A chain of massage parlours needs a robot that gives radio-frequency heat massage to a client on a treatment bed, so that one therapist can look after several rooms. It is a robot arm on a wheeled cart. One person rolls it to the bed, secures it, treats, and rolls it away. The cart also carries a hand-held percussion head, and gives the treatment head a parking place while it is off the arm.

The chain runs the machines itself and pays for their repairs. Its own technician must be able to exchange a failed joint drive in the treatment room. Rooms are indoors with hard, level floors; oil, water and disinfectant wipes reach every outer surface. The client must be able to stop the machine, and must never be trapped under it or struck by a falling arm. Cost matters, but so does reliability: this is a middle-priced product.

| Need | Target or limit |
|---|---|
| Volume | 200 a year |
| Floor space, arm and loose leads aside | 620 x 620 mm at most |
| Height when parked | 1,750 mm at most |
| Mass | 125 kg at most |
| Reach, head pressing straight down | 700 mm beyond the cart's front, from 650 to 900 mm above the floor |
| Payload at the arm's flange, head included | 5 kg |
| Tool face | ISO 9409-1-50-4-M6 |
| Pressing force | 20 to 70 N; cut off by 120 N even if the control computer fails |
| Supply | 230 V, 1,000 W |
| Stability in treatment | 150 N level push at the head, any way (IEC 60601-1) |
| Stability when wheeled, arm folded | 10° slope |
| Power failure | arm stays up; one person frees the client without tools |
| Exchange of a joint drive | on site, within two hours |

---

**What the bed asks of the arm**

The head has to follow a back, which slopes in two directions, and press square to it. Four axes would place and turn the head but could not tilt it to a flank. I take six: three to place the wrist, three to aim the head.

The upper arm is 380 mm and the forearm 390 mm. With a 30 mm rise at the elbow that gives 771 mm from shoulder to wrist pitch axis. The head leaves the flange at 45°, from a knuckle 192 mm beyond the wrist's centre. Pressing straight down, with the last axis turned almost half a turn, it adds up to 192 mm x sin 45° = 136 mm of reach.

An upright column is the obvious mount. With its post at x = -68 mm the shoulder would stand there too, and the head would reach -68 + 771 + 136 = 839 mm. The cart's front is at 268 mm, which leaves 571 mm, too little. So the column bends forward and the first axis leans 42° toward the bed. The shoulder then stands at x = 182 mm, 1,130 mm up, and the reach beyond the cart is at best 807 to 821 mm, depending on the height. The price is that the first axis now carries part of the arm's weight.

**Six drives that must not let go**

With the arm stretched level and 5 kg at the flange besides the sensor and head, I estimate 104 N m at the shoulder (J2), 50 at the elbow (J3) and 8.2 at the wrist pitch (J5). The leaning base axis (J1) sees at most sin 42° of the shoulder's load, about 70 N m. The forearm roll (J4) sees 49 N x 0.285 m = 14 N m from a 5 kg tool centred 150 mm beyond the flange, plus about 2.5 from the wrist.

| Axis | Needed, N m | Reducer, rated / peak | Motor x 100 | Brake x 100 |
|---|---|---|---|---|
| J1 | 70 | 67 / 157 | 125 | 130 |
| J2 | 104 | 67 / 157 | 125 | 130 |
| J3 | 50 | 40 / 82 | 68 | 130 |
| J4 | 17 | 24 / 54 | 42 | 60 |
| J5 | 12 | 7.8 / 28 | 25 | 60 |
| J6 | small | 7.8 / 28 | 25 | 60 |

The 5 kg tool held level loads J5 with 49 N x 0.245 m = 12 N m; pressing takes 70 N x 0.136 m = 9.5 N m, before the head's weight helps. J6 is spared, because the head's axis crosses its own at the knuckle. Four axes exceed their rated torque at the extreme, though not their peak. Treatments must average lower, and a thermistor in each winding limits the time above rated.

Complete bought joint modules would save work, but the chain would then replace a whole module for one bad bearing. I build cartridges from strain wave component sets, frameless motors, crossed roller bearings, spring-applied brakes and dual encoders. The largest has an 88 mm case and fits an arm neck 96 mm across. All six carry the same driver board. The housings are turned from 6061, and the bores that centre reducer and rotor are held to H6 and in line within 0.02 mm. I still have to check the output bearings' moment ratings.

The links are sand-cast A356 with 4.5 mm walls. At 200 of each a year a die would not pay, and milling hollow curved links from solid wastes most of the block. Casting asks for round openings that hold the cores; those same openings are then machined as seats for drives, hubs and caps.

**Keeping the cart on its feet**

The post is an 80 x 60 x 5 mm steel box. Full reach with a 150 N pull at the head puts about 320 N m into it, or 15 MPa; stiffness settles its size. It stands on a 10 mm base plate with three 20 mm ballast plates below, about 29 kg together, set low and to the rear.

The front castors are at x = 183 mm, and turned inward their wheels touch 30 mm further back. With the arm straight forward I estimate the centre of mass at x = 70 mm. Castors alone would leave 1,091 N x 0.083 m = 91 N m, which is an 80 N pull at a head 1.13 m up. So I add two floor feet at x = 231 mm: 1,091 N x 0.161 m = 176 N m, or 155 N. With the full 5 kg this drops to about 130 N.

One pedal locks all four castors and lowers both feet by toggles, so nobody can lock the wheels and forget the feet. The pedal itself can still be forgotten, which leaves the 80 N, so a sealed switch beside the left toggle keeps the stop circuit open until the feet are down. The computer's pulse, without which the safety relay stays off, runs through its contact. The locked crank presses its lever 5 mm; on a 57 mm arm that is 5°, so the contact opens before the feet lift. A single contact can stick, so at each service the technician tries whether the arm stays off with the pedal up. The toggles stop 3° past dead centre, where a load on the feet holds them locked. The pedal's 30° lifts the feet 18 mm.

**Skin contact and stopping**

A six-axis force sensor sits between flange and head. The head locks on by a bayonet and a screw. Six stainless 316 electrodes stand in an acetal face, which insulates them, round a skin temperature probe.

The computer stops the arm above 80 N. A second set of bridges in the sensor feeds a separate limit monitor, which opens the stop circuit above 100 N or on a broken loop. The stop button and the client's hand switch open the same circuit. It drops two contactors in series and the generator's enable, and the brakes close.

After a power failure a held button lets a battery open only the brakes of J5 and J6. The head swings aside while J1 to J4 carry the arm. The pedal then frees the cart, which is drawn away by its handle.

**Two ways for the cables**

Supply and data run from board to board through the joints, in tubes of 9 mm bore. The bundle is 4.3 mm across, so a 6 mm tool line would not fit beside it. The head's and sensor's lines therefore hang outside on clips, where they are also quick to replace. They have slack for a treatment but not for full travel, so the controller narrows J4 and J6 while they are fitted.

**Covers, assembly and service**

Most large covers are 3 mm ABS, formed over raised tools and trimmed on a router; that asks for draft and open shapes. The three identical joint caps make 600 a year and are moulded. Cover rings, rails and clips are printed in nylon.

The frame is welded in a jig that sets the 42°. Base plate, electrical units, feet and castors come first, then frame, deck and skirt. The arm is built from base to wrist with the bus threaded on the way. Column covers, holder and head follow. Each drive is run in on the bench, pushed into its link and held by radial screws, and it comes out the same way. The skirt lifts off without undoing a wire, once pedal and holder shell are off.

**Check against the brief**

- Volume: the processes suit 200 a year. Cost: not costed. Reliability: not shown; I still have to calculate the life of reducers and bearings.
- Floor space: met as drawn, 549 x 560 mm over parking plate and pedal against 620 x 620 mm; the larger base needed below must stay within that too.
- Parked height: met, 1,548 mm with the upper arm folded back.
- Mass: I aimed at 100 kg. The groups add up to about 111 kg as drawn, 14 kg inside the limit of 125 kg; the larger base plate and skirt and the added feet must be counted in, and the whole weighed.
- Reach: 807 mm at the worst height, but only with J4 or J6 near the end of its ±175°. With both at 0 the wrist leans back, and it is 807 - 2 x 136 = 535 mm. So 700 mm is not shown with the outside lines fitted: how far these let them turn is to be tested, and if that is too little they need longer loops before release.
- Payload: held within peak torque on every axis, but not continuously at full stretch; the average torque of the heaviest treatment has to be worked out against the rated values, then tested for heating.
- Tool face: met. Threads, inner pilot and dowel hole follow the standard. The flange is 72 mm across, like the sensor, so its front 8 mm are turned down to the standard's 63 mm, which leaves a groove to wipe behind the sensor.
- Pressing force: 70 N puts 9.5 N m on J5, less what the head's weight takes off, against 7.8 rated. Holding it continuously is not shown until that weight is reckoned in. The monitor trips at 100 N; the overshoot is to be tested against 120 N.
- Supply: not yet shown. The bus is held to 8 A x 48 V = 384 W; with 65 W of 24 V loads and 200 W of treatment output that is about 650 W before losses. Those of generator, supplies and transformer must be added up, and may take 350 W at most.
- 150 N push: missed. Forward it takes about 130 N with full payload, but even without it only about 82 N along the bed with the arm stretched out sideways. Using the last 60 mm of permitted width would add 1,091 N x 0.030 m / 1.13 m = 29 N, still too little. Before release each corner needs a foot in place of the two, sideways at least (150 - 82 + 25) N x 1.13 m / 1,091 N = 96 mm outside the inturned wheels' contact, if the full 5 kg costs the same 25 N there as forward. To clear the swivelling wheels they must stand beyond the rounded corners of base plate and skirt, which have to grow. The exact spread for the full 5 kg and every arm direction has to be worked out, and the pedal will go harder.
- 10° slope: to be tested; I estimate 19° with the arm folded.
- Power failure: every brake holds more than its axis needs; button and pedal need no tools. Whether one person can hold the button and reach the head, up to 1.2 m away, is to be tested.
- Drive exchange: to be timed.
- Oil, water and wipes: not shown. Some oils and disinfectants crack stressed ABS, so the chain has to name those it uses, and covers and seams be tried with them.
- Percussion head and parking place: both drawn, on the holder behind the column.

The model does not yet have the changes needed before release: it still has two floor feet, the smaller base plate and skirt, and no hard stops on the arm's axes.

Other weak spots remain. The feet are set for a level floor: on one 1 mm low under them the cart leans about 0.7° before they bear, so the chain must still be asked how flat its floors are. The axes' travel ends in software, without hard stops; the links need these before release, or a control fault could overtwist the bus. The transformer comes out only after the pedal's rod is drawn, and the pedal's switch only after the transformer.

design.py (build123d, millimetres) builds the pieces and their assembly, and ends with product, the parts list, where each made piece names the folder of its shop programs. Part 1 of 5:

FILE: design.py
"""Massage therapy robot: a six-axis arm with a radio-frequency head, on a cart with a leaning column."""
import math
from collections import defaultdict, namedtuple
from dataclasses import dataclass
from functools import cache
from itertools import accumulate

from build123d import *


# ======== Sizes
# ---- Axes and pose
TILT = 42  # J1 leans toward the bed
BASE_TO_J2, UPPER_ARM, ELBOW_RISE, FOREARM, WRIST_OFFSET, J5_TO_FLANGE = 225, 380, 30, 390, 145, 95
UPPER_ARM_ANGLE, FOREARM_ANGLE, HEAD_ANGLE = 127, 2, 45
J1_FACE, J2_FACE, J3_FACE, J4_FACE, J5_FACE, J6_FACE = 138, 98, 96, 204, 86, 79  # each output bearing's face, along its axis

# ---- Arm skins
FOOT_R, FOOT_H, NECK_R, SHOULDER_R, TUBE_R, BARREL_R, CAP_R = 66, 12, 48, 54, 38, 41, 40
CAST_WALL, CAST_STOCK = 4.5, 2
SEAM, COLLAR_WALL, RING_WALL, LAND = 1, 3, 1, 6  # turning gap, wall under a cover ring, the ring, bore behind a seat
CAST_GAP = 2  # the collars of J2 and J3 are machined this far past the upper arm's rim
RING_PRESET = 0.12  # a cover ring is this much closer than its collar
# along, bow, radius, share of the width that is flat on the inner and on the outer side
UPPER_ARM_ROWS = [(0, 0, 57, 0.9, 0.4), (70, 17, 53, 0.62, 0.3), (140, 28, 51, 0.34, 0.2), (215, 32, 49, 0.3, 0.18), (285, 29, 47, 0.48, 0.24), (335, 18, 47, 0.78, 0.38), (UPPER_ARM, 0, 48, 0.95, 0.48)]
UPPER_IN, UPPER_MID, UPPER_OUT = 63, 112, 155  # inner face, widest line and outer face, from the arm's plane
# x, half width, low, high, fullness
ELBOW_ROWS = [(-55, 7, -7, 7, 2.2), (-51, 22, -22, 23, 2.2), (-40, 37, -37, 39, 2.3), (-22, 48, -49, 52, 2.4), (0, 52, -53, 61, 2.5), (40, 49, -40, 68, 2.4), (80, 44, -18, 71, 2.2),
              (125, 41, -11, 71, 2), (170, 38, -8, 68, 2), (J4_FACE - SEAM + CAST_STOCK, 38, -8, 68, 2)]
SHOULDER_CAP_SEAT, CAP_SEAT, FOREARM_CAP_SEAT, WRIST_CAP_SEAT = 51, 46, 44, 56  # from each housing's centre
JOINT_CAP, FOREARM_CAP = (CAP_R, 14, 11), (BARREL_R, 20, 18)  # radius, height, rounding
CAP_BORE, PLUG_BORE, PLUG_D = 74, 43, 46
PLUG_WALL, PLUG_GAP = 1, 20
SNAP_AT, SNAP_GROOVE, SNAP_DEPTH = 8, 3, 0.8  # groove that a cap's barbs catch in
SNAP_TAB, SNAP_SLIT, SNAP_WALL, SNAP_BARB, SNAP_PLAY = 12, 1.5, 1.3, 0.55, 0.15

# ---- Shared by all drives
RATIO = 100
ROTOR_BEARING = (17, 26, 5)  # 6803: bore, outside, width; clearance C3, for the tight journals
JOURNAL, CAM_SEAT = 17.01, 15.02  # m5 and p5, ground in one set-up
SHIM, END_PLAY = (22, 25.8, 0.5), 0.03  # the shim is picked to leave the rotor 0.02 to 0.05 between its two hard shoulders
SEAL_D, SEAL_W, V_RING_W = 23, 3, 4.5
SHAFT_END, SHAFT_BORE, SHAFT_FLAT, BRAKE_BORE = 15, 12, 7, 21
CABLE_TUBE, TUBE_BORE, TUBE_STOP, CLAMP_RING, LEAD_HOLE, HUB_BORE = 11, 9, 2, 3, 4.8, 12
TUBE_SEAT, TUBE_FIT = 10.98, 11.01  # the tube is ground to h5, as a hollow dowel: P6 in the output bearing, H6 in the small flexsplines
ROTOR_RING, OUTPUT_RING, READER = (14, 0.5), (10, 7), (14, 4, 6.5)  # the encoder's bores, and their heights above the brake
PIN_LENGTHS, OUTPUT_PIN, OUTPUT_PIN_HOLE = {3: 8, 4: 10}, 3, 3.05  # hardened dowels, ISO 8734; the link's hole leaves the centring to its pilot
DOG_D, DOG_L, DOG_THREAD = 2, 1.2, 3.8  # set screw M3 x 5 with a dog point, ISO 4028
FRONT_WALL, END_PLATE, PILOT, PROUD, CAM_HUB = 11, 7, 2.5, 2.5, 5
SLIP, CLOSE = 0.04, 0.01  # play of pilots, off the shaft; the close ones centre the reducer and the rotor
BOARD_D, BOARD_BORE, BOARD_T, BOARD_PCD, BOARD_NOTCH, READER_H = 62, 14, 1.6, 42, 27, 14.5
BOARD_PASS, BOARD_SOCKET_R, ARCH_R, CLAMP_FOOT = 29.8, 24, 7.5, 5  # where leads pass the two flats; the keyed sockets; the leads' bend; the bus clamp's foot
BOARD_SOCKETS = {"motor": 52, "side": 128, "encoder": 180, "axis": 250, "brake": 306, "thermistor": 340}
PLUG_HEIGHTS = {"motor": (9, 18), "side": (10, 18), "encoder": (4.5, 8), "axis": (10, 18), "brake": (6, 11), "thermistor": (4.5, 8)}  # each socket alone, and with its plug

# ---- Tool, along the flange's axis and then along the head's
FLANGE_D, FLANGE_SKIRT, FLANGE_PCD, FLANGE_PILOT = 72, 12, 50, 31.5  # ISO 9409-1-50-4-M6
FLANGE_RIM = (63, 8)  # the standard's outside diameter, and how far back it is turned
SENSOR_H, SENSOR_FOOT, COUPLING_T, PRINT_WALL = 28, 8, 8, 2.5
SOCKET_D, SPIGOT_D, BAYONET_AT, BAYONET_TURN, PIN_LENGTH = 38, 28, 49, 40, 35
SLOT_W, SLOT_HALF, ENTRY_W, ENTRY_AT = 5.2, 7, 8, -5.6
COVER_D, COVER_H, KNUCKLE_AT, KNUCKLE_R, KNUCKLE_FLAT = 84, 63, 97, 34, 24
GRIP_R, OUTLET_AT, SLEEVE_END, BELL_START, BELL_END, FACE_END, FACE_R = 22, 82, 102, 108, 174, 187, 38
ELECTRODE_PCD, ELECTRODE_D, ELECTRODE_H = 46, 20, 9
NECK_THREAD, SPARE_THREAD, FINE_PITCH, SPIGOT_THREAD, RELIEF = 33, 40, 1.5, 10, 3
NECK_SEAT, HEAD_RING_PLAY = 36, 0.2  # the bell's shoulder inside the white ring; the ring's play, across and endwise
FACE_BORE, FACE_SPIGOT, FACE_SEAL_AT, FACE_SCREW_AT, ELECTRODE_STEM = 60, 14, 11.5, 4, 5
FACE_MOUTH, FACE_LEAD = (62, 7), 2  # the bell's wider mouth holds the screws, so that the seal passes their holes untouched
PROBE_SEAL, PROBE_GLAND = (7, 1.5), (10.2, 1.15)
FACE_SEAL, ELECTRODE_SEAL, WASHER_T, TAG_T, TAG_BARREL = (57, 1.5), (5, 1), 0.5, 0.8, (6, 9)
SLEEVE_FLOOR, FACE_T, PROBE_D, PROBE_STEM, RELIEF_HOLE = 5, 6, 6, 13, 10
LINE_D, HOSE_D, BUS_CORE, RELEASE_CORE = 6, 9, 2, 1
# the spare head; heights from its tip
SPARE_BODY, SPARE_NOSE, SPARE_BODY_AT, SPARE_TOP, SPARE_BARREL_R = (60, 74), 26, 127, 210, 24
SPARE_BORE, CARTRIDGE_D, APPLICATOR_D, APPLICATOR_L, STROKE = 40, 30, 15, 45, 3

# ---- Cart
CART_X = 6
CASTOR_H, CASTOR_TRAIL, WHEEL_D = 100, 30, 75
CASTOR_AT = (177, 178)  # as far out as the wheels can swivel inside the band
STEM_D, STEM_H, STEM_SCREW_H, STEM_SOCKET = 28, 100, 30, (3, 40)  # the castor's stem; wall and length of the tube that takes it
LOCK_H, LOCK_HEX, LOCK_TURN, LOCK_CAM = 86, 11, 30, (18, 20)  # central lock: a hexagon rod turns the cam in each stem
CRANK_R, CRANK_T, LINK_BAR, LINK_PIN, LINK_PLAY, ROD_END, PEDAL = 25, 8, (15, 5), 6, 0.3, 228, (150, 36, 260)  # pedal: length, width, inner edge
ROD_WASHER, SPRING_PIN = (13, 24, 2.5), (3, 20, 0.6)  # ISO 7089 and ISO 8752
PEDAL_BUSH, PEDAL_BLOCK_Y, PEDAL_EYE, PEDAL_FOOT = (20, 23, 20), 203, 19, (122, 168)  # the hub's bearing: bore, outside, length; its block's inner face, eye, heel and toe
FLOOR_FOOT_AT, FLOOR_FOOT, FOOT_NUT = (231, 79), (40, 24, 8, 20), (13, 4)  # clear of the wheels' swivel; base, height, thread, stud; lock nut ISO 4035
FOOT_PLUNGER, FOOT_GUIDE, GUIDE_BORE = (16, 91, 9), (22, 3, 50), 16.25  # bar, length and flats under its pin; tube, wall, length
TOGGLE_CRANK, TOGGLE_LINK, TOGGLE_OVER = 60, 20, 3  # between centres; the crank's degrees past dead centre
TOGGLE_HUB, TOGGLE_EYE, TOGGLE_LINK_T, TOGGLE_SCREW = 13, 7.5, 2.5, (4, 12)
PEDAL_SWITCH, PEDAL_SWITCH_AT, PEDAL_SWITCH_SCREWS = (28, 16, 10.3), 37, [(2.9, -4.9), (25.1, -15.2)]  # size; its near end, along the crank's flank; holes, from that end and the flank
ROD_LUG, LUG_AT = (44, 18, 8), 6  # foot, eye, thickness; its inner face, from the toggle's middle
ROD_BUSH, ROD_BUSH_PLAY = (20, 24, 1.5), 0.3  # seat, flange and its thickness
PLATE_SIZE, PLATE_T = (480, 484, 100), 10
BALLAST, BALLAST_BACK, BALLAST_LAYERS = (320, 200, 20), -225, 3
PLATE_TOP = CASTOR_H + PLATE_T
BAND_SIZE, BAND_FOOT, BAND_DRAFT, BAND_LAP = (512, 516, 90), 30, 3, 15
SHELL, SHELL_GAP, SKIRT_LOW, DECK = 3, 0.6, 66, 275  # wall of the formed shells, seam between them, the skirt's edge and the deck's top
DECK_WINDOW = (-6, 192, 140)  # middle, length and width
SKIRT_WINDOW, SKIRT_SCREWS, SKIRT_ARCH = (444, 396, 115), (-58, 0, 12, 211), (260, 30)  # the seam round the skirt's shoulder, the screws beside it, the arch in its back edge
DECK_SIZE, DECK_X, DECK_SEAL, DECK_STEP, WELL_NUT = (464, 444, 139), 2, (6, 1.4, 2), (235, 248), (8, 13)  # the deck's rim is stepped down under the skirt
# z, back x, front x, half width, fullness
SKIRT_ROWS = [(50, -257, 269, 265, 6), (110, -253, 265, 261, 6), (150, -249, 262, 256, 5.9), (185, -238, 259, 248, 5.8), (211, -216, 253, 233, 5.6),
              (227, -182, 239, 205, 5.1), (236, -150, 203, 165, 4.2), (250, -134, 153, 131, 3.4), (DECK, -128, 116, 114, 3), (DECK + 14, -126, 101, 107, 3)]
BACK_X, PANEL, KNEE, BEND_R, AXIS_R = -100, 2, 835, 250, 174  # the column is straight up to KNEE, then bends forward by TILT
FRAME_X = BACK_X + PANEL
# as SKIRT_ROWS; above the knee, z is the length along the bend
COLUMN_ROWS = [(DECK - 15, -126, 124, 114, 3), (DECK, -124, 113, 112, 3), (330, -121, 86, 107, 3), (420, -118, 56, 104, 3), (530, -115, 32, 101, 3), (630, -111, 21, 97, 3),
               (730, -104, 27, 92, 3.2), (KNEE, -103, 51, 86, 3.5), (KNEE + 64, -103, 55, 83, 3.8), (KNEE + 140, -103, 56, 81, 4)]
BOND = 0.5  # elastic glue between shell and rail
SHELL_TRIM = 44  # the shells end square, this far from the middle, behind the back panel
SHELL_DRAFT = 3  # toward the seam between the column's shells
STRIP_HALF, STRIP_T, STRIPS = 16, 6, {"Lower": (285, 620), "Upper": (621, 888)}  # strips behind the front seam
PANEL_HALF, PANEL_LOW, STOP_LEAN, LAMP_Z, BUTTON_HOLE = 56, 753, 13, 817, 22.3
CAP_RISE, COLUMN_CAP_H, COLUMN_CAP_CORNER, ROUND_OVER = 16, 24, 48, 10  # mounting face and top of the cap, above the shells' edge
CAP_LIP, CAP_LIP_INSET = 4, 7.5
PANEL_TONGUE, PANEL_SLOT = (56, 5), (62, 3, 6)  # width and length of the back panel's tongue; length, width and depth of the cap's slot for it
POST, POST_TOP, POST_SCREW_Y, FRAME_PLATE, CHEEK, CHEEK_LOW, GUSSET_Y = (60, 80, 5), 795, 22, 12, 8, 705, 24
FOOT_X, FOOT_SIZE, PILLAR_X, PILLAR_Y, RAIL_Y, RAIL_Z = -22, (180, 160), -5, 90, 48, (345, 695)
ARM_PLATE, ARM_PLATE_CORNER, ARM_BOLT_R, ARM_BOLT_ANGLE = 130, 28, 49, 35

# ---- Holder on the column's back
HOLDER_HALF, HOLDER_CORNER, HOLDER_BACK, FOOT_LOW, HOLDER_LOW, HOLDER_TOP = 122, -234, -258, 232, 256, 752
CHASSIS_HALF, CHASSIS_BACK, CHASSIS_BEND, HOLDER_DRAFT = 119, -178, 6, 1.5
HOLDER_EDGE = [(-126, HOLDER_LOW), (-140, 305), (-156, 375), (-170, 484), (-170, 571), (-163, 673), (-157, 745)]  # x, z of the white shell's swept edge
EAR_TOP, EAR_BACK, BIN_LOW, BIN_FLOOR, BIN_FRONT = 772, -203, 520, 662, -162
HANDLE_X, HANDLE_Z, HANDLE_BAR, HANDLE_HALF = -145, 797, 15, 99  # the bar has 30 mm of room for the fingers
BOSS_AT, BOSS_R, BOSS_LENGTH = (-136, 789), 30, 36
HANDLE_WALL, YOKE_T, YOKE_WEB, YOKE_ROWS, FLOOR_T, FLOOR_FRONT = 2, 5, (754, 778), (761, 771), 15, -145
FOOT_HEEL, FOOT_TOE, FOOT_RISE, FOOT_LIP = -166, -110, 19, 6
SOCKETS, SIDE_SCREWS, PLUG_LENGTH, BOOT_LENGTH = [(-126, 738), (-126, 709), (-126, 675), (-146, 692)], [(-138, 266), (-154, 654.5), (-150, 741)], 39, 36  # x, z
CRADLE_Z, CRADLE_T, PARKING_Z, PARKING_T, SPACER = 735, 25, 785, 5, (12, 3)
CROSS_BAR, HOOK_Z, HOOK_H = (20, 12), 734, 24
SOCKET_PINS = {"Stop": 4, "Percussion": 2, "Head": 8, "Data": 6}  # in the order of SOCKETS; no plug fits another's socket
BUTTONS, PUSH_D, PUSH_DEPTH, PUSH_TRAVEL = {"release": (-123, 734), "start": (-123, 704), "reset": (-123, 674)}, 19, 37, 2.5  # on the left side
BAY_GAP, BAY_SEAL = 1.5, (5, 1.2, 0.8)  # round the bay wall; the seal's lap, thickness and squeeze
SPARE_AT, PEG_AT, PEG_FLANGE, PEG_H, SPACER_SPOTS = (-220, -52), (-250, 75), 27, 24, [(-234, 14), (-202, 14)]

# ---- Electrical units: sizes and places
DRIVE_SUPPLY, LOGIC_SUPPLY, COMPUTER, GENERATOR, TRANSFORMER = (225, 124, 41), (129, 97, 30), (180, 120, 56), (150, 130, 90), (80, 65)
CONTACTOR, SAFETY_RELAY, HAND_STOP, EAR_T, TERMINAL_Z = (45, 58, 64), (22.5, 99, 118), (52, 170, 26), 2, 14
FAN, FAN_T, GUARD, GUARD_T, GUARD_REBATE, MAT_T, COVER_WALL, COVER_BARB = 80, 25, 83, 4, 1.8, 3, 1.6, 0.5
SHUNT_REGULATOR, FORCE_MONITOR, BREAKER, BATTERY = (17.5, 90, 64), (22.5, 90, 64), (17.5, 85, 72), (84, 62, 62)
DRIVE_SUPPLY_AT, COMPUTER_AT, TRANSFORMER_AT, BATTERY_AT = Pos(CART_X, -162), Pos(CART_X, 162), Pos(150, 0), Pos(170, 126)
LOGIC_SUPPLY_AT, AIR_OUTLETS = Pos(-168, -70) * Rot(0, 0, -90), [(-178, 100), (170, -125)]
FAN_SPOT, FAN_WINDOW, FAN_BRIM, FAN_WALL = (-28, 107, 400), (90, 11), 7, 4  # on the column's left side
GENERATOR_Z, GENERATOR_EAR, DIN_Z, DIN_LENGTH = 430, 73, 570, 215
CONTACTOR_Y, RELAY_Y, BREAKER_Y, MONITOR_Y, SHUNT_Y = (-58, 18), -20, 52, 73, 96
INLET_AT, INLET_EAR, INLET_DEPTH, VENTS_AT = (-136, 450), 20, 24, (-137, 560)
GROMMET_Y, GROMMET_Z, GROMMET_HOLE, CLINCH_HOLE, SERRATED_T = 60, 312, 30, 5.4, 0.6

# ---- Screws: pitch, clearance hole, cap head's diameter, key
METRIC = {2.5: (0.45, 2.9, 4.5, 2), 3: (0.5, 3.4, 5.5, 2.5), 4: (0.7, 4.5, 7, 3), 5: (0.8, 5.5, 8.5, 4), 6: (1, 6.6, 10, 5), 8: (1.25, 9, 13, 6), 10: (1.5, 11, 16, 8)}
SINK, SUNK = 2.24, 0.3  # ISO 10642 head over its thread; how far it lies under the face


@dataclass(frozen=True)
class Drive:
    """One size of joint drive. z runs from the output bearing's face toward the board; none of it shows from outside"""
    size: int
    case: float  # seat in the link
    bearing_d: float
    bearing_w: float
    race: float
    out_pcd: float
    out_screw: int
    web: float  # what the output screws clamp
    spline_d: float
    spline_w: float
    spline_pcd: float
    spline_screws: int
    screw: int
    long_screw: int
    cup: float
    boss_d: float
    boss_t: float
    boss_bore: float
    boss_pcd: float
    boss_screws: int
    stator: float
    stack: float
    winding: float
    gap_d: float
    rotor_bore: float
    motor_nm: float
    brake_d: float
    brake_nm: float
    rated: float
    peak: float
    grams: tuple  # output bearing, reducer, stator, rotor, brake

    brake_h = 14
    pitch_d = property(lambda d: 2.54 * d.size)
    ring_back = property(lambda d: d.bearing_w - 0.5)
    seat = property(lambda d: d.bearing_w + d.cup)
    wall = property(lambda d: d.seat + d.spline_w)
    stop = property(lambda d: d.wall + FRONT_WALL)
    stack_at = property(lambda d: d.stop + 1 + d.winding)
    plate = property(lambda d: d.stack_at + d.stack + d.winding + 1)
    back = property(lambda d: d.plate + END_PLATE)
    reader = property(lambda d: d.back + d.brake_h)
    board = property(lambda d: d.reader + READER_H)
    barrel = property(lambda d: d.stator + 12)
    lead_r = property(lambda d: d.stator / 2 - 4)
    radial_at = property(lambda d: round((d.ring_back + d.seat) / 2))
    collar = property(lambda d: 35 if d.screw > 3 else 33)
    rim_screws = property(lambda d: 12 if d.screw > 3 else 6)
    hub = property(lambda d: 22 if d.screw > 3 else 12)  # the largest hub carries the whole arm
    hub_d = property(lambda d: d.case - 4 if d.screw > 3 else d.case)
    hub_screw = property(lambda d: (5, 14) if d.screw > 3 else (3, 8))
    pin_depth = property(lambda d: PIN_LENGTHS[d.screw] - d.boss_t + 0.3)


SIZE_25 = Drive(25, case=88, bearing_d=85, bearing_w=18.5, race=62, out_pcd=32, out_screw=6, web=8, spline_d=85, spline_w=10, spline_pcd=75, spline_screws=12, screw=4, long_screw=50,
                cup=21.8, boss_d=40, boss_t=5.3, boss_bore=20, boss_pcd=30, boss_screws=8, stator=70, stack=18, winding=5, gap_d=51, rotor_bore=40, motor_nm=1.25,
                brake_d=56, brake_nm=1.3, rated=67, peak=157, grams=(620, 420, 290, 110, 210))
SIZE_20 = Drive(20, case=78, bearing_d=70, bearing_w=16.5, race=50, out_pcd=32, out_screw=6, web=8, spline_d=70, spline_w=7.5, spline_pcd=62, spline_screws=12, screw=3, long_screw=45,
                cup=21.3, boss_d=32, boss_t=4.3, boss_bore=16, boss_pcd=24, boss_screws=8, stator=60, stack=14, winding=4.5, gap_d=43, rotor_bore=33, motor_nm=0.68,
                brake_d=56, brake_nm=1.3, rated=40, peak=82, grams=(380, 270, 170, 68, 210))
SIZE_17 = Drive(17, case=68, bearing_d=62, bearing_w=16.5, race=42, out_pcd=27, out_screw=5, web=8, spline_d=60, spline_w=6.5, spline_pcd=54, spline_screws=12, screw=3, long_screw=45,
                cup=21.4, boss_d=27.2, boss_t=3.6, boss_bore=TUBE_FIT, boss_pcd=19, boss_screws=6, stator=50, stack=14, winding=4, gap_d=35, rotor_bore=26, motor_nm=0.42,
                brake_d=48, brake_nm=0.6, rated=24, peak=54, grams=(290, 170, 118, 48, 140))
SIZE_14 = Drive(14, case=68, bearing_d=55, bearing_w=16.5, race=35, out_pcd=23, out_screw=4, web=6, spline_d=50, spline_w=6, spline_pcd=44, spline_screws=6, screw=3, long_screw=40,
                cup=18.5, boss_d=23, boss_t=3, boss_bore=TUBE_FIT, boss_pcd=17, boss_screws=6, stator=50, stack=8, winding=4, gap_d=35, rotor_bore=26, motor_nm=0.25,
                brake_d=48, brake_nm=0.6, rated=7.8, peak=28, grams=(230, 100, 83, 33, 140))

# ======== Features
UP, DOWN = (Align.CENTER, Align.CENTER, Align.MIN), (Align.CENTER, Align.CENTER, Align.MAX)
FLIP = Rot(180, 0, 0)
Drill = namedtuple("Drill", "at d depth tap thread sink ream", defaults=(0, 0, 0, False))  # at: z points out of the work


def polar(radius, angle):
    return radius * math.cos(math.radians(angle)), radius * math.sin(math.radians(angle))


def facing(point, normal, x_dir=None):
    return Location(Plane(point, x_dir=x_dir, z_dir=normal))


def on_circle(pcd, count, z, first=0, down=False):
    return [Pos(*polar(pcd / 2, first + 360 * k / count), z) * (FLIP if down else Pos()) for k in range(count)]


def on_rim(diameter, z, count=6, first=15):
    return [Rot(0, 0, first + 360 * k / count) * Pos(diameter / 2, 0, z) * Rot(0, 90, 0) for k in range(count)]


def on_face(points, z, down=False):
    return [Pos(x, y, z) * (FLIP if down else Pos()) for x, y in points]


def raised(places, height):
    return [at * Pos(0, 0, height) for at in places]


def corners(x, y, dx, dy):
    return [(x + i * dx, y + j * dy) for i in (-1, 1) for j in (-1, 1)]


def drilled(places, d, depth, ream=False):
    return [Drill(at, d, depth, ream=ream) for at in places]


def cleared(places, screw, depth, sunk=False):
    return [Drill(at, METRIC[screw][1], depth, sink=sunk * (SINK * screw + 2 * SUNK)) for at in places]


def tapped(places, screw, thread, through=False):
    pitch = METRIC[screw][0]
    return [Drill(at, round(screw - pitch, 2), thread + (0 if through else 3 * pitch), screw, thread) for at in places]


def shifted(place, holes):
    return [hole._replace(at=place * hole.at) for hole in holes]


def rod(radius, low, high):
    return Solid.make_cylinder(radius, high - low, Plane.XY.offset(low))


def slab(x0, x1, y0, y1, z0, z1):
    return Solid.make_box(x1 - x0, y1 - y0, z1 - z0, Plane((x0, y0, z0)))


def shaped(points, edge=0):
    """A closed outline. A third number rounds its corner, or chamfers it if negative; other square outside corners are broken by edge."""
    flat, bends = [Vector(p[0], p[1]) for p in points], []
    sense = math.copysign(1, sum(a.cross(b).Z for a, b in zip(flat, flat[1:] + flat[:1])))
    for k, (point, here) in enumerate(zip(points, flat)):
        back, on = flat[k - 1] - here, flat[(k + 1) % len(flat)] - here
        roomy, back, on = min(back.length, on.length) > 2.5 * edge, back.normalized(), on.normalized()
        size = point[2] if len(point) > 2 else -edge * (sense * on.cross(back).Z > 0.99 and here.X > 0 and roomy)
        half = math.radians(back.get_angle(on)) / 2
        leg = size / math.tan(half) if size > 0 else -size
        crown = [here + (back + on).normalized() * (size / math.sin(half) - size)] if size > 0 else []
        bends.append([here + back * leg, *crown, here + on * leg][::int(sense)])
    bends = bends[::int(sense)]
    runs = [run for bend, following in zip(bends, bends[1:] + bends[:1]) for run in (bend, [bend[-1], following[0]]) if (run[0] - run[-1]).length > 1e-6]
    return Face(Wire([(Edge.make_line if len(run) == 2 else Edge.make_three_point_arc)(*run) for run in runs]))


def turned(points, edge=0.3):
    """A body of revolution about z, from an outline of radius and z."""
    with BuildPart() as part:
        with BuildSketch(Plane.XZ):
            add(shaped(points, edge))
        revolve(axis=Axis.Z)
    return part.solid()


def ring(bore, outside, low, high, edge=0.3):
    return turned([(bore / 2, low), (outside / 2, low), (outside / 2, high), (bore / 2, high)], edge)


@cache
def hole_body(d, depth, tap, thread, sink):
    lead = 0.3  # starts clear of a curved face
    mouth = [(tap / 2, lead), (tap / 2, -thread)] if tap else [(sink / 2 + lead, lead), (d / 2, (d - sink) / 2)] if sink else [(d / 2, lead)]
    rest = [] if thread == depth else [(d / 2, -thread), (d / 2, -depth)] if tap else [(d / 2, -depth)]
    return turned([(0, lead), *mouth, *rest, (0, -depth - 0.3 * d)], 0)


def cut(*bodies):
    add(list(bodies), mode=Mode.SUBTRACT)


def drill(holes):
    cut(*[hole.at * hole_body(*hole[1:-1]) for hole in holes])


# ======== Skins
def eased(rows, count, lead=1):
    """Rows at even steps on smooth curves through the given ones; the first lead columns measure the steps."""
    steps = [math.dist(a[:lead], b[:lead]) for a, b in zip(rows, rows[1:])]
    rates = [[(v - u) / h for u, v in zip(a, b)] for a, b, h in zip(rows, rows[1:], steps)]
    slopes = [rates[0], *([2 * p * q / (p + q) if p * q > 0 else 0 for p, q in zip(a, b)] for a, b in zip(rates, rates[1:])), rates[-1]]
    starts, out = [0, *accumulate(steps)], []
    for i in range(count):
        s = i * starts[-1] / (count - 1)
        k = max(j for j in range(len(steps)) if starts[j] <= s)
        t, h = (s - starts[k]) / steps[k], steps[k]
        out.append([(1 + 2 * t) * (1 - t) ** 2 * a + t * (1 - t) ** 2 * h * p + t * t * (3 - 2 * t) * b + t * t * (t - 1) * h * q
                    for a, b, p, q in zip(rows[k], rows[k + 1], slopes[k], slopes[k + 1])])
    return out


def oval(u0, u1, v0, v1, fullness, count=32, first=0):
    """Points round a section: fullness 2 is an ellipse, 6 nearly square."""
    rim = [polar(1, first + 360 * k / count) for k in range(count)]
    sizes = [(abs(c) ** fullness + abs(s) ** fullness) ** (1 / fullness) for c, s in rim]
    return [((u0 + u1 + c / size * (u1 - u0)) / 2, (v0 + v1 + s / size * (v1 - v0)) / 2) for (c, s), size in zip(rim, sizes)]


def inset(rings, walls):
    """The rings moved inward, each by its wall, square to the skin; the first and last stay in their planes."""
    out = []
    for k, (points, wall) in enumerate(zip(rings, walls)):
        below, above, moved = rings[max(k - 1, 0)], rings[min(k + 1, len(rings) - 1)], []
        axis = (points[len(points) // 3] - points[0]).cross(points[2 * len(points) // 3] - points[0]).normalized()
        for i, point in enumerate(points):
            normal = (points[(i + 1) % len(points)] - points[i - 1]).cross(above[i] - below[i]).normalized()
            if k in (0, len(rings) - 1):
                normal = (normal - axis * normal.dot(axis)) / (1 - normal.dot(axis) ** 2)
            moved.append(point - normal * wall)
        out.append(moved)
    return out


def lofted(rings, wall=0):
    rings = inset(rings, [wall] * len(rings)) if wall else rings
    return Solid.make_loft([Wire([Edge.make_spline(points, periodic=True, parameters=list(range(len(points) + 1)))]) for points in rings])


def skirt_rings():
    return [[Vector(x, y, z) for x, y in oval(x0, x1, -half, half, n, 48, 90)] for z, x0, x1, half, n in eased(SKIRT_ROWS, 25, 3)]


@cache
def skirt_skin(wall=0):
    return lofted(skirt_rings(), wall)


@cache
def deck_skin(wall=0):
    """The skirt's skin, stepped down toward its rim by the skirt's wall and the seal."""
    rings, (low, high) = skirt_rings(), DECK_STEP
    shares = [min(1, max(0, (high - points[0].Z) / (high - low))) for points in rings]
    return lofted(inset(rings, [wall + share * (SHELL + DECK_SEAL[1]) for share in shares]))


def on_skin(skin, start, way):
    """Where a line from outside first meets a skin; z points out of it."""
    return facing(*min(skin.find_intersection_points(Axis(start, way)), key=lambda hit: (hit[0] - Vector(start)).length))


def on_bend(lean, radius):
    """A place on the column's bend: z runs along the column, x toward its front."""
    return Pos(BACK_X + BEND_R, 0, KNEE) * Rot(0, lean, 0) * Pos(-radius, 0, 0)


def column_plane(height):
    return Plane(Pos(0, 0, min(height - KNEE, 0)) * on_bend(math.degrees(max(height - KNEE, 0) / AXIS_R), BACK_X + BEND_R))


@cache
def column_skin(wall=0):
    """The right shell is cut from it; its draft runs on past the seam."""
    draft, rings = math.tan(math.radians(SHELL_DRAFT)), []
    for z, x0, x1, half, n in eased(COLUMN_ROWS, 25):
        plane = column_plane(z)
        rings.append([plane.from_local_coords((x + draft * y * (2 * x - x0 - x1) / (x1 - x0), y)) for x, y in oval(x0, x1, -half, half, n, 32, 90)])
    return lofted(rings, wall)


@cache
def upper_arm_rings(wall=0):
    """Outlines of the bowed link, stacked from its inner face to its crown."""
    spine, rings = eased(UPPER_ARM_ROWS, 17, 2), []
    headings = [math.degrees(math.atan2(b[1] - a[1], b[0] - a[0])) for a, b in zip([spine[0], *spine], [*spine[1:], spine[-1]])]
    spots = [*((k, -90) for k in range(17)), *((16, 22.5 * a - 90) for a in range(1, 8)), *((k, 90) for k in range(16, -1, -1)), *((0, 90 + 22.5 * a) for a in range(1, 8))]
    for latitude in range(-75, 90, 10):
        across, up = polar(1, latitude)
        height = (UPPER_OUT - UPPER_MID - wall) / polar(1, 85)[1] if up > 0 else (UPPER_MID - UPPER_IN - wall) / polar(1, 75)[1]
        flats = [row[4] if up > 0 else row[3] for row in spine]
        radii = [(row[2] - wall) * (flat + (1 - flat) * across) for row, flat in zip(spine, flats)]
        rings.append([Vector(*spine[k][:2], UPPER_MID + up * height) + Vector(*polar(radii[k], headings[k] + a)) for k, a in spots[-4:] + spots[:-4]])
    return rings


@cache
def upper_arm_skin(wall=0):
    return lofted(upper_arm_rings(wall))


@cache
def elbow_skin(wall=0):
    back, widest = -ELBOW_ROWS[0][0], max(row[1] for row in ELBOW_ROWS)
    walls = [wall * (half / widest if x < 0 else 1) for x, half, *_ in ELBOW_ROWS]
    rows = [(x - min(x, 0) * wall / back, half - w, low + w, high - w, n) for (x, half, low, high, n), w in zip(ELBOW_ROWS, walls)]
    return lofted([[Vector(x, y, z) for y, z in oval(low, high, -half, half, n, 24, 165)] for x, half, low, high, n in eased(rows, 27, 2)])


# ======== Frames
def link_frame(origin, angle):
    """A link's own frame: x along it, z along its pitch axis toward the upper arm's side."""
    c, s = polar(1, angle)
    return facing(origin, (0, -1, 0), (c, 0, s))


COLUMN_TOP = on_bend(TILT, AXIS_R)
AT_BASE = COLUMN_TOP * Pos(0, 0, CAP_RISE)
AT_SHOULDER = link_frame((AT_BASE * Pos(0, 0, BASE_TO_J2)).position, 90 - TILT)
AT_UPPER_ARM = link_frame(AT_SHOULDER.position, UPPER_ARM_ANGLE)
AT_ELBOW = link_frame((AT_UPPER_ARM * Pos(UPPER_ARM, 0, 0)).position, FOREARM_ANGLE)
AT_FOREARM = AT_ELBOW * Pos(FOREARM, ELBOW_RISE, 0)
AT_WRIST = AT_FOREARM * facing((0, 0, -WRIST_OFFSET), (0, 1, 0), (0, 0, -1))
AT_FLANGE = AT_WRIST * facing((0, 0, -J5_TO_FLANGE), (0, 0, -1), (0, -1, 0))
HEAD_ON_FLANGE = Pos(0, 0, KNUCKLE_AT) * Rot(0, HEAD_ANGLE, 0)
AT_HEAD = AT_FLANGE * HEAD_ON_FLANGE
# each drive in the link that houses it
J1_IN_BASE = Pos(0, 0, J1_FACE) * FLIP
J2_IN_SHOULDER = Pos(0, 0, J2_FACE) * FLIP
J3_IN_ELBOW = Pos(0, 0, J3_FACE) * Rot(0, 180, 0)
J4_IN_ELBOW = facing((J4_FACE, ELBOW_RISE, 0), (-1, 0, 0), (0, 1, 0))
J5_IN_FOREARM = Pos(0, 0, -J5_FACE)
J6_IN_WRIST = Pos(0, 0, -J6_FACE)
J1, J2, J3, J4 = AT_BASE * J1_IN_BASE, AT_SHOULDER * J2_IN_SHOULDER, AT_ELBOW * J3_IN_ELBOW, AT_ELBOW * J4_IN_ELBOW
J5, J6 = AT_FOREARM * J5_IN_FOREARM, AT_WRIST * J6_IN_WRIST


# ======== Standard parts
@cache
def make_screw(standard, d, length):
    r, key = d / 2, METRIC[d][3] if d in METRIC else 2
    head = {"ISO4762": lambda: [(r, 0), (METRIC[d][2] / 2, 0), (METRIC[d][2] / 2, d), (0, d)],
            "ISO10642": lambda: [(r, r - SINK * r), (SINK * r, 0), (0, 0)],
            "ISO7380": lambda: [(r, 0), (1.9 * r, 0), (1.9 * r, 0.2 * r), (1.5 * r, 0.7 * r), (0.8 * r, 1.1 * r), (0, 1.1 * r)]}[standard]()
    with BuildPart() as screw:
        add(turned([(0, -length), (r, -length, -0.1 * d), *head], 0))
        with BuildSketch(Plane.XY.offset(head[-1][1])):
            RegularPolygon(key / 2 * (1 if standard == "ISO4762" else 0.8), 6, major_radius=False)
        extrude(amount=-0.45 * d, mode=Mode.SUBTRACT)
    return screw.part


def make_nut(thread, flats, height, collar=0):
    with BuildPart() as nut:
        with BuildSketch():
            RegularPolygon(flats / 2, 6, major_radius=False)
            Circle(thread / 2, mode=Mode.SUBTRACT)
        extrude(amount=height)
        if collar:
            add(turned([(thread / 2, height), (0.47 * flats, height), (0.47 * flats, height + collar, collar / 3), (thread / 2, height + collar)], 0))
    return nut.part


def make_insert(d, length):
    return ring(d, d + 1, -length, 0, 0)


def make_clinch_nut():
    return turned([(2, -0.9), (CLINCH_HOLE / 2, -0.9), (CLINCH_HOLE / 2, 0), (3.95, 0), (3.95, 2), (2, 2)], 0)


def make_dowel(d, length):
    return ring(0, d, 0, length, 0.4)


def make_dog_screw():
    """The end of its thread bears on z = 0, and its point stands in a hole below."""
    with BuildPart() as screw:
        add(turned([(0, -DOG_L), (DOG_D / 2 - 0.05, -DOG_L), (DOG_D / 2 - 0.05, 0), (1.5, 0), (1.5, DOG_THREAD), (0, DOG_THREAD)], 0))
        with BuildSketch(Plane.XY.offset(DOG_THREAD)):
            RegularPolygon(0.75, 6, major_radius=False)
        extrude(amount=-2, mode=Mode.SUBTRACT)
    return screw.part


def make_o_ring(bore, cord):
    with BuildPart() as seal:
        Torus((bore + cord) / 2, cord / 2)
    return seal.part


# ======== Joint drives
def output_places(d, z, down=True):
    return on_circle(d.out_pcd, d.boss_screws, z, 180 / d.boss_screws, down)


def boss_pin_places(d, z):
    """Dowels between the flexspline's screws carry its torque; their holes are reamed through both parts together."""
    return on_circle(d.boss_pcd, d.boss_screws // 2, z, 180 / d.boss_screws)


def output_pin_places(d, z, down=False):
    """One dowel clocks the link to the output, so that the encoder's zero holds when a drive is changed."""
    return on_circle(d.race - 8, 1, z, down=down)


def inner_ring_holes(d):
    return tapped(output_places(d, 0), d.out_screw, d.web + 1) + tapped(on_circle(d.boss_pcd, d.boss_screws, d.bearing_w), d.screw, 2 * d.screw + 1)


def make_output_bearing_inner(d):
    """Its nose centres the flexspline; in the two small sizes the ground cable tube, which is pressed into its bore, is that nose."""
    bore, pilot, lip = TUBE_SEAT / 2, (d.boss_bore - CLOSE) / 2, TUBE_BORE / 2
    nose = [(pilot, d.bearing_w), (pilot, d.bearing_w + PILOT), (bore, d.bearing_w + PILOT)] if d.boss_bore > TUBE_FIT else [(bore, d.bearing_w)]
    with BuildPart() as inner:
        add(turned([(lip, 0, 1.5), ((d.race - SLIP) / 2, 0), ((d.race - SLIP) / 2, d.bearing_w), *nose, (bore, TUBE_STOP), (lip, TUBE_STOP, 0)]))
        drill(inner_ring_holes(d) + drilled(boss_pin_places(d, d.bearing_w), d.screw - 0.02, d.pin_depth)
              + drilled(output_pin_places(d, 0, down=True), OUTPUT_PIN - 0.02, PIN_LENGTHS[OUTPUT_PIN] / 2))
    return inner.part


def make_output_bearing_outer(d):
    with BuildPart() as outer:
        add(ring(d.race + SLIP, d.bearing_d - CLOSE, PROUD, d.ring_back))
        with Locations(on_circle(d.spline_pcd, d.spline_screws, PROUD, down=True)):
            CounterBoreHole(METRIC[d.screw][1] / 2, METRIC[d.screw][2] / 2 + 0.25, d.screw + 0.5, d.bearing_w)
    return outer.part


def make_circular_spline(d):
    with BuildPart() as spline:
        add(ring(d.pitch_d + 0.1, d.spline_d - CLOSE, d.seat, d.wall, 0.5))  # its fine teeth are drawn as a smooth face
        drill(cleared(on_circle(d.spline_pcd, d.spline_screws, d.wall), d.screw, d.spline_w))
    return spline.part


def make_flexspline(d):
    r, low, boss, skin = d.pitch_d / 2 - 0.2, d.bearing_w, d.boss_d / 2, 0.6
    with BuildPart() as cup:
        add(turned([(d.boss_bore / 2, low), (boss, low), (boss, low + 1), (r, low + 1, 1.6), (r, d.wall - 0.5), (r - skin, d.wall - 0.5), (r - skin, low + 1 + skin, 1),
                    (boss, low + 1 + skin), (boss, low + d.boss_t), (d.boss_bore / 2, low + d.boss_t)], 0))
        drill(cleared(on_circle(d.boss_pcd, d.boss_screws, low + d.boss_t), d.screw, d.boss_t) + drilled(boss_pin_places(d, low + d.boss_t), d.screw, d.boss_t))
    return cup.part


def dog_places(d):
    """Two dog points stand in the shaft's wall, and key the pressed-on wave generator against torque and thrust."""
    return on_rim(CAM_SEAT, d.seat - CAM_HUB / 2, 2, 0)


def wave_generator_holes(d):
    return tapped(raised(dog_places(d), 4), 3, 4.5, through=True)


def make_wave_generator(d):
    r, hub, balls, top = d.pitch_d / 2 - 0.9, SHAFT_END / 2 + 4, 0.4 * d.pitch_d, d.wall - 0.5
    with BuildPart() as cam:
        add(turned([(SHAFT_END / 2, d.seat - CAM_HUB), (hub, d.seat - CAM_HUB), (hub, d.seat), (r, d.seat, -0.4), (r, top), (balls + 1, top), (balls + 1, top - 2),
                    (balls - 1, top - 2), (balls - 1, top), (SHAFT_END / 2, top, -0.3)], 0))
        drill(wave_generator_holes(d))
    return cam.part


def clamp_ring_holes(d):
    return cleared(on_circle(d.boss_pcd, d.boss_screws, CLAMP_RING), d.screw, CLAMP_RING)


def make_clamp_ring(d):
    """Spreads the screws' load on the flexspline and shuts the dowels in."""
    with BuildPart() as clamp:
        add(ring(CABLE_TUBE + 0.1, int(d.boss_d), 0, CLAMP_RING, 0))
        drill(clamp_ring_holes(d))
    return clamp.part


def make_cable_tube(d):
    """Pressed into the output bearing and guided at the reader; the output's encoder ring seats on its shoulder."""
    bore, r, seat, shoulder = TUBE_BORE / 2, CABLE_TUBE / 2, (OUTPUT_RING[0] - SLIP) / 2, d.reader + OUTPUT_RING[1]
    return turned([(bore, TUBE_STOP), (r, TUBE_STOP), (r, shoulder, -0.1), (seat, shoulder), (seat, d.board, -0.1), (bore, d.board, -0.1)])


def make_tube_bush():
    """Steadies the cable tube's free end, and centres the reader on it; pressing it in closes its bore to a running fit that stays free when warm."""
    bore, low, high = READER
    inside, outside = CABLE_TUBE / 2 + 0.08, bore / 2 + 0.045
    return turned([(inside, low), (outside, low), (outside, high, -0.2), (inside, high, -0.2)], 0)


def gear_housing_holes(d):
    return cleared(on_circle(d.spline_pcd, d.spline_screws, d.seat), d.screw, d.seat - d.ring_back) + tapped(on_rim(d.case, d.radial_at, d.rim_screws), d.screw, 6.5)


def make_gear_housing(d):
    """Centres output bearing and circular spline to each other; the link's radial screws go into it."""
    r, bore, low, high = (d.case - SLIP) / 2, round(d.pitch_d + 2.5) / 2, d.ring_back - PILOT, d.seat + PILOT
    with BuildPart() as housing:
        add(turned([(d.bearing_d / 2, low), (r, low), (r, high), (d.spline_d / 2, high), (d.spline_d / 2, d.seat), (bore, d.seat), (bore, d.ring_back), (d.bearing_d / 2, d.ring_back)]))
        drill(gear_housing_holes(d))
    return housing.part


def plate_places(d, z):
    return on_circle((d.stator + d.barrel) / 2, 4, z, 45)


def motor_housing_holes(d):
    return tapped(on_circle(d.spline_pcd, d.spline_screws, d.wall, down=True), d.screw, 8 if d.screw > 3 else 7.5) + tapped(plate_places(d, d.plate), 3, 6)


def make_motor_housing(d):
    r, stator, seat, low = (d.case - SLIP) / 2, d.stator / 2 + 0.025, ROTOR_BEARING[1] / 2, d.wall - PILOT
    shoulder = d.stop - ROTOR_BEARING[2]
    with BuildPart() as housing:
        add(turned([(d.spline_d / 2, low), (r, low), (r, d.stop, -0.5), (d.barrel / 2, d.stop), (d.barrel / 2, d.plate), (stator, d.plate), (stator, d.stack_at), (stator - 1.2, d.stack_at),
                    (stator - 1.2, d.stop), (seat, d.stop), (seat, shoulder), (SEAL_D / 2, shoulder), (SEAL_D / 2, d.wall), (d.spline_d / 2, d.wall)]))
        drill(motor_housing_holes(d))
    return housing.part


def make_stator(d):
    r, gap, top = d.stator / 2, d.gap_d / 2, d.stack_at + d.stack
    with BuildPart() as stator:
        add(turned([(gap, d.stack_at), (gap + 1.3, d.stack_at), (gap + 1.3, d.stack_at - d.winding, -1), (r - 2, d.stack_at - d.winding, -1), (r - 2, d.stack_at), (r, d.stack_at, -0.3),
                    (r, top), (r - 2, top), (r - 2, top + d.winding, -1), (gap + 1.3, top + d.winding, -1), (gap + 1.3, top), (gap, top)], 0))
        with Locations((0, 0, d.stack_at)), PolarLocations(gap, 18):
            Box(2.2, 1.2, d.stack, align=UP, mode=Mode.SUBTRACT)  # slot mouths
    return stator.part


def make_rotor(d):
    r = d.gap_d / 2 - 0.6
    with BuildPart() as rotor:
        add(ring(d.rotor_bore, 2 * r, d.stack_at - 2, d.stack_at + d.stack + 2))
        with Locations((0, 0, d.stack_at - 2)), PolarLocations(r, 20):
            Box(3, 0.5, d.stack + 4, align=UP, mode=Mode.SUBTRACT)  # between the magnets
    return rotor.part


def rotor_shaft_holes(d):
    return drilled(dog_places(d), DOG_D, 2)

def make_rotor_shaft(d):
    end, journal, seat, bore, tip = (SHAFT_END - SLIP) / 2, JOURNAL / 2, (d.rotor_bore - SLIP) / 2, SHAFT_BORE / 2, (ROTOR_RING[0] - SLIP) / 2
    low, shoulder, rotor, rear = d.seat - CAM_HUB, d.reader + ROTOR_RING[1], d.stack_at - 2, d.plate + ROTOR_BEARING[2] + 1
    with BuildPart() as shaft:
        add(turned([(bore, low), (CAM_SEAT / 2, low), (CAM_SEAT / 2, d.wall - 0.5), (journal, d.wall - 0.5), (journal, d.stop), (journal + 1.3, d.stop), (journal + 1.3, rotor - 1.5), (seat + 1.5, rotor - 1.5),
                    (seat + 1.5, rotor), (seat, rotor), (seat, rotor + d.stack + 4), (journal + 1.3, rotor + d.stack + 4), (journal + 1.3, d.plate), (journal, d.plate), (journal, rear),
                    (end, rear), (end, shoulder), (tip, shoulder), (tip, shoulder + 3), (bore, shoulder + 3)]))
        cut(slab(SHAFT_FLAT, SHAFT_END, -SHAFT_END, SHAFT_END, d.back + 1, shoulder))  # flat for the brake disc
        drill(rotor_shaft_holes(d))
    return shaft.part


def make_rotor_bearing_inner():
    bore, width = ROTOR_BEARING[0] / 2, ROTOR_BEARING[2]
    return turned([(bore, 0, -0.3), (9.95, 0), (9.95, 1.7), (10.8, 1.7), (10.8, 3.3), (9.95, 3.3), (9.95, width), (bore, width, -0.3)], 0)


def make_rotor_bearing_outer():
    r, width = ROTOR_BEARING[1] / 2, ROTOR_BEARING[2]
    return turned([(r, 0, -0.3), (10.15, 0), (10.15, 1.67), (10.83, 1.67), (10.83, 3.33), (10.15, 3.33), (10.15, width), (r, width, -0.3)], 0)


def make_shaft_seal():
    lip = ROTOR_BEARING[0] / 2
    return turned([(lip, 0), (lip + 0.7, 0), (lip + 1.2, SEAL_W - 1), (SEAL_D / 2 - 1, SEAL_W - 1), (SEAL_D / 2 - 1, 0), (SEAL_D / 2, 0), (SEAL_D / 2, SEAL_W, -0.3), (lip + 0.5, SEAL_W), (lip, 0.8)], 0)


def make_v_ring():
    """As fitted: stretched on the cable tube, its lip bent back by the wave generator's hub. Keeps grease out of the hollow shaft."""
    bore = CABLE_TUBE / 2 - 0.2
    return turned([(bore, -V_RING_W), (8, -V_RING_W), (8, -1.9), (6.4, -1.9), (8.6, -0.3), (8.3, 0.1), (bore, -1.6)], 0)


def make_cable_bush(hole, length):
    """Lines a hole that wires pass; its flange lies on z = 0."""
    r = hole / 2
    return turned([(r - 0.6, -length), (r + 0.05, -length), (r + 0.05, 0), (r + 0.5, 0), (r + 0.5, 0.8), (r - 0.6, 0.8, 0.8)], 0)


def make_bearing_shim():
    """Behind the rear bearing's outer ring. The reducer's thrust meets the housing's shoulder when driving, and shim and end plate when braking."""
    return ring(*SHIM[:2], 0, SHIM[2], 0)


def brake_places(d, z):
    return on_circle(d.brake_d - 6, 3, z, 30)


def end_plate_holes(d):
    lead = Pos(d.lead_r, 0, END_PLATE)
    return cleared(plate_places(d, END_PLATE), 3, END_PLATE) + tapped(brake_places(d, END_PLATE), 2.5, END_PLATE, through=True) + drilled([lead], LEAD_HOLE, END_PLATE)


def make_end_plate(d):
    """One pilot centres it in the motor housing, the other centres the brake."""
    pilot, seat, floor, nose = (d.stator + 0.05 - CLOSE) / 2, ROTOR_BEARING[1] / 2, ROTOR_BEARING[2] + SHIM[2] + END_PLAY, (BRAKE_BORE - SLIP) / 2
    with BuildPart() as plate:
        add(turned([(seat, 0), (pilot - 1.5, 0), (pilot - 1.5, -PILOT), (pilot, -PILOT), (pilot, 0), (d.barrel / 2, 0), (d.barrel / 2, END_PLATE), (nose, END_PLATE),
                    (nose, END_PLATE + 1.5), (seat - 4, END_PLATE + 1.5), (seat - 4, floor), (seat, floor)]))
        drill(end_plate_holes(d))
    return plate.part


def board_places(z):
    return on_circle(BOARD_PCD, 3, z, 90)


def brake_holes(d):
    return tapped(board_places(d.brake_h), 2.5, 4.5)


def make_brake_body(d):
    """Friction flange, armature, springs and coil in one; the disc runs in the slot between flange and armature."""
    r, bore = d.brake_d / 2, BRAKE_BORE / 2
    with BuildPart() as brake:
        add(turned([(bore, 0), (r, 0), (r, d.brake_h), (bore, d.brake_h), (bore, 4.6, 0), (r - 6, 4.6), (r - 6, 1.9), (bore, 1.9, 0)]))
        with Locations(brake_places(d, d.brake_h)):
            CounterBoreHole(1.45, 2.4, 3, d.brake_h)
        drill(brake_holes(d))
        with Locations((r, 0, 0)):
            Box(12.6, 6.4, d.brake_h, align=UP, mode=Mode.SUBTRACT)  # way for the motor's leads
    return brake.part


def make_brake_disc(d):
    with BuildPart() as disc:
        add(turned([(0, 2), (d.brake_d / 2 - 6.5, 2), (d.brake_d / 2 - 6.5, 4.5), (SHAFT_END / 2 + 2.5, 4.5), (SHAFT_END / 2 + 2.5, 10), (0, 10)], 0))
        with BuildSketch():
            Circle(SHAFT_END / 2)
            with Locations((SHAFT_FLAT + 0.05 + SHAFT_END / 2, 0)):
                Rectangle(SHAFT_END, SHAFT_END, mode=Mode.SUBTRACT)
        extrude(amount=d.brake_h, mode=Mode.SUBTRACT)
    return disc.part


def make_encoder_ring(bore):
    return ring(bore, 30, 0, 3)


def make_encoder_reader():
    """Reads the rotor's ring below it and the output's ring above it; its three posts carry the driver board."""
    with BuildPart() as reader:
        add(ring(READER[0], BOARD_PCD - 4, *READER[1:], 0))
        with Locations(board_places(0)):
            Cylinder(2.8, READER_H, align=UP)
            Cylinder(1.45, READER_H, align=UP, mode=Mode.SUBTRACT)
    return reader.part


def make_driver_board():
    with BuildPart() as board:
        with BuildSketch():
            Circle(BOARD_D / 2)
            Rectangle(2 * BOARD_NOTCH, BOARD_D + 2, mode=Mode.INTERSECT)  # the leads pass the two flats
            Circle(BOARD_BORE / 2, mode=Mode.SUBTRACT)
            with Locations(board_places(0)):
                Circle(1.35, mode=Mode.SUBTRACT)
        extrude(amount=BOARD_T)
    return board.part


def make_bus_clamp():
    """Stands under one of the board's screws. The bus snaps into its eye, so that the joint's twist stays off the crimps."""
    foot, width, bore = board_places(0)[1], 5.6, 4.3
    eye = Rot(0, 0, BOARD_SOCKETS["axis"]) * Pos(BOARD_SOCKET_R / 2, 0, PLUG_HEIGHTS["axis"][1] + ARCH_R)
    with BuildPart() as clamp:
        add([foot * rod(width / 2, 0, CLAMP_FOOT), eye * slab(-2, 2, -2, 2, 2 - eye.position.Z, 0)])
        with BuildSketch(Plane.XY.offset(2)):  # bridges the parts on the board
            SlotCenterPoint((foot.position + Vector(eye.position.X, eye.position.Y)) / 2, foot.position, width + 0.4)
        extrude(amount=CLAMP_FOOT - 2)
        add(eye * Rot(0, 90, 0) * rod(bore / 2 + 1.3, -2, 2))
        cut(eye * Rot(0, 90, 0) * rod(bore / 2, -2, 2), eye * slab(-2, 2, -0.9, 0.9, 0, bore), foot * rod(METRIC[2.5][1] / 2, 0, CLAMP_FOOT))
    return clamp.part


def output_pin_holes(d, depth):
    return drilled(output_pin_places(d, 0), OUTPUT_PIN_HOLE, depth, ream=True)


def output_hub_holes(d):
    screw, length = d.hub_screw
    engaged = length - COLLAR_WALL - (d.case - d.hub_d) / 2
    return cleared(output_places(d, -d.web), d.out_screw, d.web) + tapped(on_rim(d.hub_d, -d.hub / 2, d.rim_screws), screw, engaged + 1.5) + output_pin_holes(d, d.web)


def make_output_hub(d):
    r, pocket, bore = (d.hub_d - SLIP) / 2, 23, HUB_BORE / 2
    with BuildPart() as hub:
        add(turned([(bore, -d.web), (pocket, -d.web), (pocket, -d.hub), (r, -d.hub, -0.5), (r, 0), (d.race / 2 + 3, 0), (d.race / 2 + 3, PROUD - 0.7), (d.race / 2, PROUD - 0.7),
                    (d.race / 2, 0), (bore, 0)]))
        drill(output_hub_holes(d))
    return hub.part


def tool_flange_holes():
    d, face = SIZE_14, J6_FACE - J5_TO_FLANGE
    return (cleared(output_places(d, -d.web), d.out_screw, d.web) + tapped(on_circle(FLANGE_PCD, 4, face, 45, down=True), 6, 10)
            + drilled(on_circle(FLANGE_PCD, 1, face, -90, down=True), 6, 7, ream=True) + output_pin_holes(d, d.web))


def make_tool_flange():
    """ISO 9409-1-50-4-M6; its skirt is the bright ring under the wrist."""
    d, face, r, bore = SIZE_14, J6_FACE - J5_TO_FLANGE, FLANGE_D / 2, HUB_BORE / 2
    rim, shoulder = FLANGE_RIM[0] / 2, face + FLANGE_RIM[1]
    with BuildPart() as flange:
        add(turned([(bore, -d.web), (FLANGE_PILOT / 2, -d.web), (FLANGE_PILOT / 2, face), (rim, face, -1), (rim, shoulder, 2), (r, shoulder, -1), (r, FLANGE_SKIRT, -1), (d.bearing_d / 2 + 1.5, FLANGE_SKIRT),
                    (d.bearing_d / 2 + 1.5, PROUD - 0.7), (d.race / 2, PROUD - 0.7), (d.race / 2, 0), (bore, 0)]))
        drill(tool_flange_holes())
    return flange.part


# ======== Links
# A machined opening of a link. at: its mouth, z into the link. steps: diameter and depth of each bore. collar: diameter and length cut on the outside. fit: the bore that centres.
Port = namedtuple("Port", "at rim steps collar fit groove", defaults=(None, 0, False))


def drive_port(at, d, mouth=SEAM, gap=0):
    return Port(at * Pos(0, 0, mouth), d.case / 2 + COLLAR_WALL + RING_WALL, [(d.case, d.stop - mouth), (d.case - 4, d.stop + LAND - mouth)], (d.case + 2 * COLLAR_WALL, d.collar + gap - mouth), d.case)


def hub_port(at, d):
    return Port(at * FLIP, d.case / 2 + COLLAR_WALL + RING_WALL, [(d.hub_d, d.hub)], (d.case + 2 * COLLAR_WALL, d.hub), d.hub_d)


def cap_port(at, rim=CAP_R):
    return Port(at, rim, [(CAP_BORE, SNAP_AT + SNAP_GROOVE + 3)], groove=True)


def collar_holes(at, d):
    return shifted(at, cleared(on_rim(d.case + 2 * COLLAR_WALL, d.radial_at, d.rim_screws), d.screw, COLLAR_WALL + 0.5, sunk=True))


def hub_collar_holes(at, d):
    outside = d.case + 2 * COLLAR_WALL
    return shifted(at, cleared(on_rim(outside, -d.hub / 2, d.rim_screws), d.hub_screw[0], (outside - d.hub_d) / 2 + 0.5, sunk=True))


def port_core(port, reach=0):
    """The cored hole that a port is machined from."""
    (last_d, last_z), tops = port.steps[-1], [-CAST_STOCK - 1 - reach, *(z - CAST_STOCK for _, z in port.steps[:-1])]
    ends = [*tops[1:], last_z + (4 if len(port.steps) == 1 and not port.groove else -0.5)]
    return port.at * turned([(0, tops[0]), *((d / 2 - CAST_STOCK, z) for (d, _), top, end in zip(port.steps, tops, ends) for z in (top, end)), (0, ends[-1])], 0)


def cored(room, ports, reach=0):
    """The room in a link, narrowed at each port to leave metal for its seat."""
    with BuildPart() as core:
        add(room)
        for port in ports:
            depth = port.steps[-1][1] + (3 if len(port.steps) == 1 and not port.groove else -1)
            cut(port.at * rod(port.rim + (0.5 if port.collar else -1), -30, depth))
            add(port_core(port, reach))
    return core.solids().sort_by(SortBy.VOLUME)[-1]


def machine(ports):
    for port in ports:
        tops = [0, *(z for _, z in port.steps)]
        bores = [(d / 2, z) for (d, end), top in zip(port.steps, tops) for z in (top, end)]
        r, outer = bores[0][0], port.rim + (2.5 if port.collar else 0.5)
        groove = [(r, SNAP_AT), (r + SNAP_DEPTH, SNAP_AT), (r + SNAP_DEPTH, SNAP_AT + SNAP_GROOVE), (r, SNAP_AT + SNAP_GROOVE)] * port.groove
        rim = [(outer, port.collar[1]), (port.collar[0] / 2, port.collar[1]), (port.collar[0] / 2, 0)] if port.collar else [(outer, 0)]
        cut(port.at * turned([(0, -20), (outer, -20), *rim, (r + 0.5, 0), (r, 0.5), *groove, *bores[1:], (0, tops[-1])], 0))


def tee(barrel, neck, blend):
    """A barrel along z and a neck along -x, blended where they meet."""
    with BuildPart() as part:
        add(barrel)
        add(neck)
        if blend:
            fillet(part.edges().filter_by(GeomType.BSPLINE), blend)
    return part.solid()


ALONG_NECK = Rot(0, -90, 0) * Rot(0, 0, 45)


def arm_bolt_places(z):
    return on_face(corners(0, 0, *polar(ARM_BOLT_R, ARM_BOLT_ANGLE)), z, down=True)


def arm_dowel_places(z):
    return on_face([(ARM_BOLT_R, 0), (-ARM_BOLT_R, 0)], z, down=True)


SENSOR_OUTLET = Rot(0, 0, -16) * Pos(56, 0, 27) * Rot(0, 48, 0)


def arm_base_holes():
    return (tapped(arm_bolt_places(0), 8, 15) + drilled(arm_dowel_places(0), 6, 10, ream=True) + collar_holes(J1_IN_BASE, SIZE_25)
            + drilled([SENSOR_OUTLET], RELIEF_HOLE, 26))


def make_arm_base():
    d, top = SIZE_25, J1_FACE - SEAM
    collar, seat, stop = d.case / 2 + COLLAR_WALL, d.case / 2, J1_FACE - d.stop
    with BuildPart() as base:
        add(turned([(seat - 2, 0), (FOOT_R, 0), (FOOT_R, FOOT_H, 3), (52, 26, 36), (NECK_R, 72, 200), (NECK_R, J1_FACE - d.collar), (collar, J1_FACE - d.collar), (collar, top),
                    (seat, top, -0.5), (seat, stop), (seat - 2, stop)]))
        drill(arm_base_holes())
    return base.part


J1_IN_SHOULDER, J4_IN_FOREARM, J5_IN_WRIST = AT_SHOULDER.inverse() * J1, AT_FOREARM.inverse() * J4, AT_WRIST.inverse() * J5
SHOULDER_PORTS = [hub_port(J1_IN_SHOULDER, SIZE_25), drive_port(J2_IN_SHOULDER, SIZE_25, PROUD, CAST_GAP), cap_port(Pos(0, 0, -SHOULDER_CAP_SEAT))]
ELBOW_PORTS = [drive_port(J3_IN_ELBOW, SIZE_20, PROUD, CAST_GAP), drive_port(J4_IN_ELBOW, SIZE_17), cap_port(Pos(0, 0, -CAP_SEAT))]
FOREARM_PORTS = [hub_port(J4_IN_FOREARM, SIZE_17), drive_port(J5_IN_FOREARM, SIZE_14), cap_port(Pos(0, 0, FOREARM_CAP_SEAT) * FLIP, BARREL_R)]
